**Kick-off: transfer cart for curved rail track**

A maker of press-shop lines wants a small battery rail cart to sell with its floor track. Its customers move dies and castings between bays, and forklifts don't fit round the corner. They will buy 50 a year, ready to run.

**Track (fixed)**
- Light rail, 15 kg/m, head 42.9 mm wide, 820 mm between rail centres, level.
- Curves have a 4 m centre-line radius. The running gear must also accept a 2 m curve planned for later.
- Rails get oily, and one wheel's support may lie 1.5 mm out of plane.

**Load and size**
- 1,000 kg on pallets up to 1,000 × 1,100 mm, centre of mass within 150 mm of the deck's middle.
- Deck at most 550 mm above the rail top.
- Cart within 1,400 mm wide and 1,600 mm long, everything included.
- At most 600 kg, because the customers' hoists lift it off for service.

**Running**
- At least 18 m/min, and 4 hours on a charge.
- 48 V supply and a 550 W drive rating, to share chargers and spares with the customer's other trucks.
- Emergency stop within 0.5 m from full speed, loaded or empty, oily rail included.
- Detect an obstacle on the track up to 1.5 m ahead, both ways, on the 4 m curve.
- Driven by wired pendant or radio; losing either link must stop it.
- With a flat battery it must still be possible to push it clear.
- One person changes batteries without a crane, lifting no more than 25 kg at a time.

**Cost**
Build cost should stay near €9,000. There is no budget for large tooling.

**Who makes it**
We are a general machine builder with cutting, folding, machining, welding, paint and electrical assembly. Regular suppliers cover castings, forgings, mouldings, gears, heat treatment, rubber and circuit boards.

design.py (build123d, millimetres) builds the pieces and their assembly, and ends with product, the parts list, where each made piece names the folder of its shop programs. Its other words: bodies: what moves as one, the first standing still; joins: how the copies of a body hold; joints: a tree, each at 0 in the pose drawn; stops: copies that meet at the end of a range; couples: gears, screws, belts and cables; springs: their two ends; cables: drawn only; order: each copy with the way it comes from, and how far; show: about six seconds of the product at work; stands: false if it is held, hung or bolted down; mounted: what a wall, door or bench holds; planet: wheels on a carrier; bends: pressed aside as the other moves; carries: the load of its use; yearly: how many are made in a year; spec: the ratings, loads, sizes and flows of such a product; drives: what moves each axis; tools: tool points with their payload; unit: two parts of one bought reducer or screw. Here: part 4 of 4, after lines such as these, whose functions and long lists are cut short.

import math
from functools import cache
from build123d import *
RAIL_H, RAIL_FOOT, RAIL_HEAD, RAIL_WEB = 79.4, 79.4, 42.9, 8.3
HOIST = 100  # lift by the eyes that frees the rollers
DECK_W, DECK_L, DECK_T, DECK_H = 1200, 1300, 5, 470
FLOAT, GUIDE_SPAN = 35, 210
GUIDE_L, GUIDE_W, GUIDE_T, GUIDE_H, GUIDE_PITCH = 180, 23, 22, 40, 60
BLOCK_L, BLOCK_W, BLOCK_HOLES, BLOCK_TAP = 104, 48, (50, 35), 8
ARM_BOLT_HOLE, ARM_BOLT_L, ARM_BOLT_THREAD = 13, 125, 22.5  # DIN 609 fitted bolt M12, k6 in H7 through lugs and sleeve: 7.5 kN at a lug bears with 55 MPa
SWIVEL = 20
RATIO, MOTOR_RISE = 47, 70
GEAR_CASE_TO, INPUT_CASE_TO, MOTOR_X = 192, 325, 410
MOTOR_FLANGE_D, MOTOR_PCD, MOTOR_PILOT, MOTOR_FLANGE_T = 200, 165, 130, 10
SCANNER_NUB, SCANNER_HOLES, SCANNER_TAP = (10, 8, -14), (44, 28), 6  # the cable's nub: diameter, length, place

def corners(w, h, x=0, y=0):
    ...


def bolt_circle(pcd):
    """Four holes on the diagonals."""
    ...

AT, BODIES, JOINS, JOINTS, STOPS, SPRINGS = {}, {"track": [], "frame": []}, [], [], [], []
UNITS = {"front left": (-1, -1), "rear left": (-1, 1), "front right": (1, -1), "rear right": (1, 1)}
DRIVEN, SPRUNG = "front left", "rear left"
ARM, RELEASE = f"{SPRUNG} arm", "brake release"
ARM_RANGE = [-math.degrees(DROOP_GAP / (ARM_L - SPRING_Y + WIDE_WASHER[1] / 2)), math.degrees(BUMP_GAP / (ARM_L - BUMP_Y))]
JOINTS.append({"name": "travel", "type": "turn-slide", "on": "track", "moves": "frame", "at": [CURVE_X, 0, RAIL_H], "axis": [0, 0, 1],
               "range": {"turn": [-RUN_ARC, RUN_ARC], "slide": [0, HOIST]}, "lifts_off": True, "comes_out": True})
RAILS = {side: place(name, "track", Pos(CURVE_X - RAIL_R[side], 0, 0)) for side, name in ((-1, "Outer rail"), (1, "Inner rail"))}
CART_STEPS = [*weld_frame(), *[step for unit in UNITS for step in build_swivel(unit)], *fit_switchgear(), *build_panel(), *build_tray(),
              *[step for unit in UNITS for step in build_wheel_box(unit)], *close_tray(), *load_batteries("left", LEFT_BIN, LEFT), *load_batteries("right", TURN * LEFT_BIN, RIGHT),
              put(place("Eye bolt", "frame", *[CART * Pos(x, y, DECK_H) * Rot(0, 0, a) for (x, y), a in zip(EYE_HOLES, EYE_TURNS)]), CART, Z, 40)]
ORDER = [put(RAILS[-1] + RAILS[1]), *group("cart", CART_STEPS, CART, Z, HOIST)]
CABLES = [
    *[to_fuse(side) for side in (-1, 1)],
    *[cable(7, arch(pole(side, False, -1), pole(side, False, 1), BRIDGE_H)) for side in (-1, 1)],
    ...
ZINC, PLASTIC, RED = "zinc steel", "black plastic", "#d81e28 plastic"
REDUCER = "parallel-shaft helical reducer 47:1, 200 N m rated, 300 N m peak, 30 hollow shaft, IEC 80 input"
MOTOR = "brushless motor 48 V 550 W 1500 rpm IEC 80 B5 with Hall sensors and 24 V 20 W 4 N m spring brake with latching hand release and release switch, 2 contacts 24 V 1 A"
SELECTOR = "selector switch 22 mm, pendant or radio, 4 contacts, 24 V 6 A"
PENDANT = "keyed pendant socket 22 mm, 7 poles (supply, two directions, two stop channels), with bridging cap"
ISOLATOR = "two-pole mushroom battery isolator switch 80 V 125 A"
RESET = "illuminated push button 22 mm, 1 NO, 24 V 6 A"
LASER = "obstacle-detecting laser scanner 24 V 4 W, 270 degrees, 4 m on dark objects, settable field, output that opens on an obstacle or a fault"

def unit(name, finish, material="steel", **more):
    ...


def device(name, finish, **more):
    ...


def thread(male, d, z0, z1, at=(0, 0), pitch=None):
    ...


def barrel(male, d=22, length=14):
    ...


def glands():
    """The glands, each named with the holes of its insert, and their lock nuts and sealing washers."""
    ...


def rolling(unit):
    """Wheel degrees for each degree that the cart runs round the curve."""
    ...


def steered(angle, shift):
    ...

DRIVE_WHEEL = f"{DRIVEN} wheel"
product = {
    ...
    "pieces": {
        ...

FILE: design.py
        "Preload shim": unit("shim ring DIN 988 22x32x0.5", "steel"),
        "Arm bush": unit("flanged sintered bronze bush ISO 2795 20x24x20", "bronze", "sintered bronze"),
        "Torque buffer": unit("collared rubber buffer 30x16x15, 60 Shore A", "black rubber", "rubber NR"),
        "Door buffer": unit("self-adhesive rubber buffer 20x20x13.2", "black rubber", "rubber NR"),
        "Swivel seal": unit("shaft seal DIN 3760 60x80x8", "black rubber", "rubber NBR"),
        "Axle seal": unit("shaft seal DIN 3760 35x50x8", "black rubber", "rubber NBR"),
        "Guide rail": unit("linear ball guide HGH25HA on a 180 rail", "steel"),
        "Guide block": unit("linear ball guide HGH25HA on a 180 rail", "steel", grams=690, threads=[thread(False, 6, GUIDE_H, GUIDE_H - BLOCK_TAP, p) for p in corners(*BLOCK_HOLES)]),
        "Wheel key": unit("parallel key DIN 6885 A 12x8x40", "steel"),
        "Drive key": unit("parallel key DIN 6885 A 8x7x50", "steel"),
        "Circlip": unit("circlip DIN 471 15x1", "blackened steel", "spring steel", flexible=True),
        "Grease nipple": unit("grease nipple DIN 71412 A M8x1", ZINC, threads=[thread(True, 8, 0, -6, pitch=1)]),
        "Stop pin": unit("hardened dowel pin ISO 8734 10m6 x 26", "steel", "hardened steel"),
        "Reducer case": unit(REDUCER, "#2f6cb8 paint", "cast iron", grams=14500, threads=[thread(False, 10, MOTOR_X, MOTOR_X - 14, (x, y + MOTOR_RISE)) for x, y in bolt_circle(MOTOR_PCD)]),
        "Reducer output": unit(REDUCER, "steel"),
        "Reducer input": unit(REDUCER, "steel"),
        "Motor stator": unit(MOTOR, "#24502f paint", grams=6500),
        "Motor rotor": unit(MOTOR, "steel", grams=2400),
        "Motor brake": unit(MOTOR, ZINC, grams=2200),
        "Brake lever": unit(MOTOR, ZINC),
        "Brake switch": unit(MOTOR, PLASTIC, "PA6"),
        "Motor tie bolt": unit(MOTOR, ZINC),
        "Battery": unit("sealed lead-acid battery 12 V 60 Ah 6-EVF-60 with strap handles", "#3a3d40 plastic", "ABS", grams=19000),
        "Pole cover": unit("insulating terminal boot 18", "red rubber", "rubber EPDM"),
        "Main fuse": unit("covered fuse holder with 50 A 80 V strip fuse", PLASTIC, "PA6-GF30 V0", grams=160),
        "Control fuse": unit("fuse holder with 5 A 80 V blade fuse", PLASTIC, "PA6-GF30 V0", grams=25),
        "Contactor": unit("DC contactor 48 V 100 A, coil 24 V 7 W, with mirror contact", PLASTIC, "PA6-GF30 V0", grams=430),
        "Precharge resistor": unit("aluminium-clad resistor 100 ohm 60 W", "aluminium", "aluminium", grams=130),
        "Safety relay": unit("safety relay 24 V 2.5 W, two channels with cross-fault check, monitored reset, 6 A", "#e6b800 plastic", "PA6 V0", grams=190),
        "Motor controller": unit("brushless motor controller 48 V 50 A with key input, Hall inputs, ramps, regenerative braking and 2 A brake output", "aluminium", "aluminium", grams=1100),
        "Converter": unit("DC-DC converter 48 V to 24 V 5 A", "aluminium", "aluminium", grams=290),
        "Terminal strip": unit("terminal block with 16 keyed multi-pole sockets, 10 A", "grey plastic", "PA6 V0", grams=190),
        "Radio receiver": unit("radio remote receiver 24 V 2 W 433 MHz, EN 62745, with two stop relays that open on the transmitter's stop button or a lost link", "#e08a1e plastic", "ABS", grams=220),
        "Isolator collar": device(ISOLATOR, PLASTIC, threads=[barrel(True)]),
        "Isolator body": device(ISOLATOR, PLASTIC, threads=[barrel(False)]),
        "Isolator knob": device(ISOLATOR, RED),
        "Stop collar": device("emergency stop button 22 mm, 2 NC, 24 V 6 A", "chrome", threads=[barrel(True)]),
        "Stop block": device("emergency stop button 22 mm, 2 NC, 24 V 6 A", PLASTIC, threads=[barrel(False)]),
        "Stop button": device("emergency stop button 22 mm, 2 NC, 24 V 6 A", RED),
        "Reset button": device(RESET, "#2a5fd0 plastic", threads=[barrel(True)]),
        "Reset block": device(RESET, PLASTIC, threads=[barrel(False)]),
        "Selector bezel": device(SELECTOR, "chrome", threads=[barrel(True)]),
        "Selector block": device(SELECTOR, PLASTIC, threads=[barrel(False)]),
        "Selector knob": device(SELECTOR, PLASTIC),
        "Speed dial": device("potentiometer 22 mm, 5 kohm 2 W, with dial", "aluminium", threads=[barrel(True)]),
        "Speed potentiometer": device("potentiometer 22 mm, 5 kohm 2 W, with dial", PLASTIC, threads=[barrel(False)]),
        "Speed knob": device("potentiometer 22 mm, 5 kohm 2 W, with dial", PLASTIC),
        "Knob cap": unit("potentiometer 22 mm, 5 kohm 2 W, with dial", "aluminium", "aluminium"),
        "Pendant socket": device(PENDANT, PLASTIC, threads=[barrel(True)]),
        "Pendant socket back": device(PENDANT, PLASTIC, threads=[barrel(False)]),
        "Socket cap": device(PENDANT, "#3a3d40 plastic"),
        "Battery meter": device("battery meter 52 mm, 48 V", PLASTIC, threads=[barrel(True, 52, 42)]),
        "Meter clamp": device("battery meter 52 mm, 48 V", PLASTIC, threads=[barrel(False, 52, 8)]),
        "Sounder": device("travel sounder 22 mm, 24 V 0.5 W", PLASTIC, threads=[barrel(True)]),
        "Sounder back": device("travel sounder 22 mm, 24 V 0.5 W", PLASTIC, threads=[barrel(False)]),
        "Sounder seal": unit("panel sealing washer 22x28x2", "black rubber", "rubber NBR"),
        "Antenna": device("puck antenna 433 MHz with bulkhead nut", PLASTIC, threads=[thread(True, 12, 0, -14, pitch=1)]),
        "Antenna nut": device("puck antenna 433 MHz with bulkhead nut", "brass", threads=[thread(False, 12, 0, -4, pitch=1)]),
        "Charging plug": unit("touch-safe charging connector SBX175, 175 A, with two pilot contacts", "#e6b800 plastic", "PC", grams=210),
        "Plug cover": unit("dust cover for SBX175", "#e6b800 plastic", "rubber EPDM"),
        "Obstacle scanner": device(LASER, PLASTIC, grams=250, threads=[thread(False, 4, 0, SCANNER_TAP, p) for p in corners(*SCANNER_HOLES)]),
        "Scanner window": device(LASER, "#b8401c plastic"),
        "Limit switch": unit("roller-lever limit switch 24 V 5 A IP65", "#4a5258 paint", "zinc", grams=190),
        "Switch lever": unit("roller-lever limit switch 24 V 5 A IP65", ZINC),
        **glands(),
        "Tray grommet": unit("cable grommet 32 x 40 x 2", "black rubber", "rubber EPDM"),
        "Box grommet": unit("cable grommet 24 x 32 x 2.5", "black rubber", "rubber EPDM"),
        "Skirt grommet": unit("cable grommet 6 x 14 x 4", "black rubber", "rubber EPDM"),
        "Standoff": {"bought": "STANDOFF M3x10"},
        "Washer M6": {"bought": "ISO7089 M6"},
        "Washer M12": {"bought": "ISO7089 M12"},
        "Wide washer M10": unit("large washer ISO 7093 10.5x30x2.5", ZINC),
        "Clinch nut M4": {"bought": "CLINCH M4"},
        "Lock nut M8": {"bought": "ISO7040 M8"},
        "Lock nut M12": {"bought": "ISO7040 M12"},
        # Screws in the tapped holes of boxes, swivels, guides and drive go in with medium threadlocker, which has no join
        "Sunk screw M10x30": {"bought": "ISO10642 M10x30"},
        "Bolt M8x200": {"bought": "ISO4017 M8x200"},
        "Bolt M10x20": {"bought": "ISO4017 M10x20", "finish": "blackened steel"},
        "Bolt M10x25": {"bought": "ISO4017 M10x25"},
        "Bolt M10x55": {"bought": "ISO4017 M10x55"},
        "Bolt M12x25": {"bought": "ISO4017 M12x25", "finish": "blackened steel"},
        "Fitted bolt M12x125": unit("fitted bolt DIN 609 M12x125 8.8, shank 13 k6", "blackened steel", threads=[thread(True, 12, ARM_BOLT_THREAD - ARM_BOLT_L, -ARM_BOLT_L)]),
        "Cap screw M5x40": {"bought": "ISO4762 M5x40"},
        "Cap screw M6x20": {"bought": "ISO4762 M6x20"},
        "Cap screw M6x25": {"bought": "ISO4762 M6x25"},
        "Cap screw M6x40": {"bought": "ISO4762 M6x40"},
        "Cap screw M10x20": {"bought": "ISO4762 M10x20"},
        "Cap screw M12x25": {"bought": "ISO4762 M12x25"},
        "Cap screw M12x35": {"bought": "ISO4762 M12x35"},
        "Button screw M3x6": {"bought": "ISO7380 M3x6"},
        "Button screw M4x8": {"bought": "ISO7380 M4x8", "finish": ZINC},
        "Button screw M6x12": {"bought": "ISO7380 M6x12", "finish": ZINC},
    },
    "bodies": BODIES,
    "joins": JOINS,
    "joints": JOINTS,
    "stops": STOPS,
    "springs": SPRINGS,
    "bends": [["Bump buffer-1", "Arm plate-1"]],
    "couples": [
        {"follows": "motor rotor", "drive": DRIVE_WHEEL, "ratio": RATIO, "between": ["Reducer input-1", "Reducer output-1"], "unit": True},
        # A wheel rolls on its curved rail as a planet does on its sun; the guide rollers turn only while they touch
        {"follows": "travel.turn", "drive": DRIVE_WHEEL, "ratio": 1 / rolling(DRIVEN), "between": [*RAILS[-1], "Wheel-1"], "friction": True, "planet": True},
        *[{"follows": f"{unit} wheel", "drive": "travel.turn", "ratio": rolling(unit), "between": [f"Wheel-{k + 1}", *RAILS[UNITS[unit][0]]], "friction": True, "planet": True}
          for k, unit in enumerate(UNITS) if unit != DRIVEN],
    ],
    # 3.5 N m x 47 x 0.92; 1500 rpm gives 20 m/min. The controller starts in 4 s, which takes 9 N m empty and 26 laden, and stops at 0.15 m/s2.
    # On an oily rail (0.15) with 2 mm of twist the wheel grips to 12 N m empty, to 49 laden, and to 28 with the load 200 toward the far corner.
    # The lightest wheel keeps 2600 N laden, 1400 with the load 200 toward the rear left, and 900 in an emergency stop either way.
    # The brake gives 4 N m x 47 = 188, within the reducer's rating; in ordinary use it only holds the standing cart.
    "drives": [{"joint": DRIVE_WHEEL, "by": ["Motor stator-1", "Motor rotor-1"], "rated": 150, "peak": 300, "speed": 191, "brake": True}],
    "tools": [{"on": "Deck-1", "at": [0, 0, RAIL_H + DECK_H], "payload_kg": 1000}],
    "carries": [{"on": ["Deck-1"], "newtons": 9810}],  # on a pallet, on feet, or across the beams
    "cables": CABLES,
    "order": ORDER,
    "show": [
        {"move": {DRIVE_WHEEL: 330}, "seconds": 1.8},
        {"move": {DRIVE_WHEEL: -200}, "seconds": 2.8},
        {"move": {DRIVE_WHEEL: 0}, "seconds": 1.1},
        {"move": {"travel.slide": HOIST, ARM: ARM_RANGE[0]}, "seconds": 0.4},
        {"move": steered(-SWIVEL + 2, -FLOAT + 2), "seconds": 0.6},
        {"move": steered(SWIVEL - 2, FLOAT - 6), "seconds": 0.8},
        {"move": dict.fromkeys(steered(0, 0), 0), "seconds": 0.4},
        {"move": {"travel.slide": 0, ARM: 0}, "seconds": 0.4},
    ],
    "stands": False,
    "mounted": RAILS[-1] + RAILS[1],  # the floor clips, end stops and switch ramps belong to the works' track
    "spec": {"grams": 507000, "volts": 48, "watts": 550, "run_hours": 4},
}
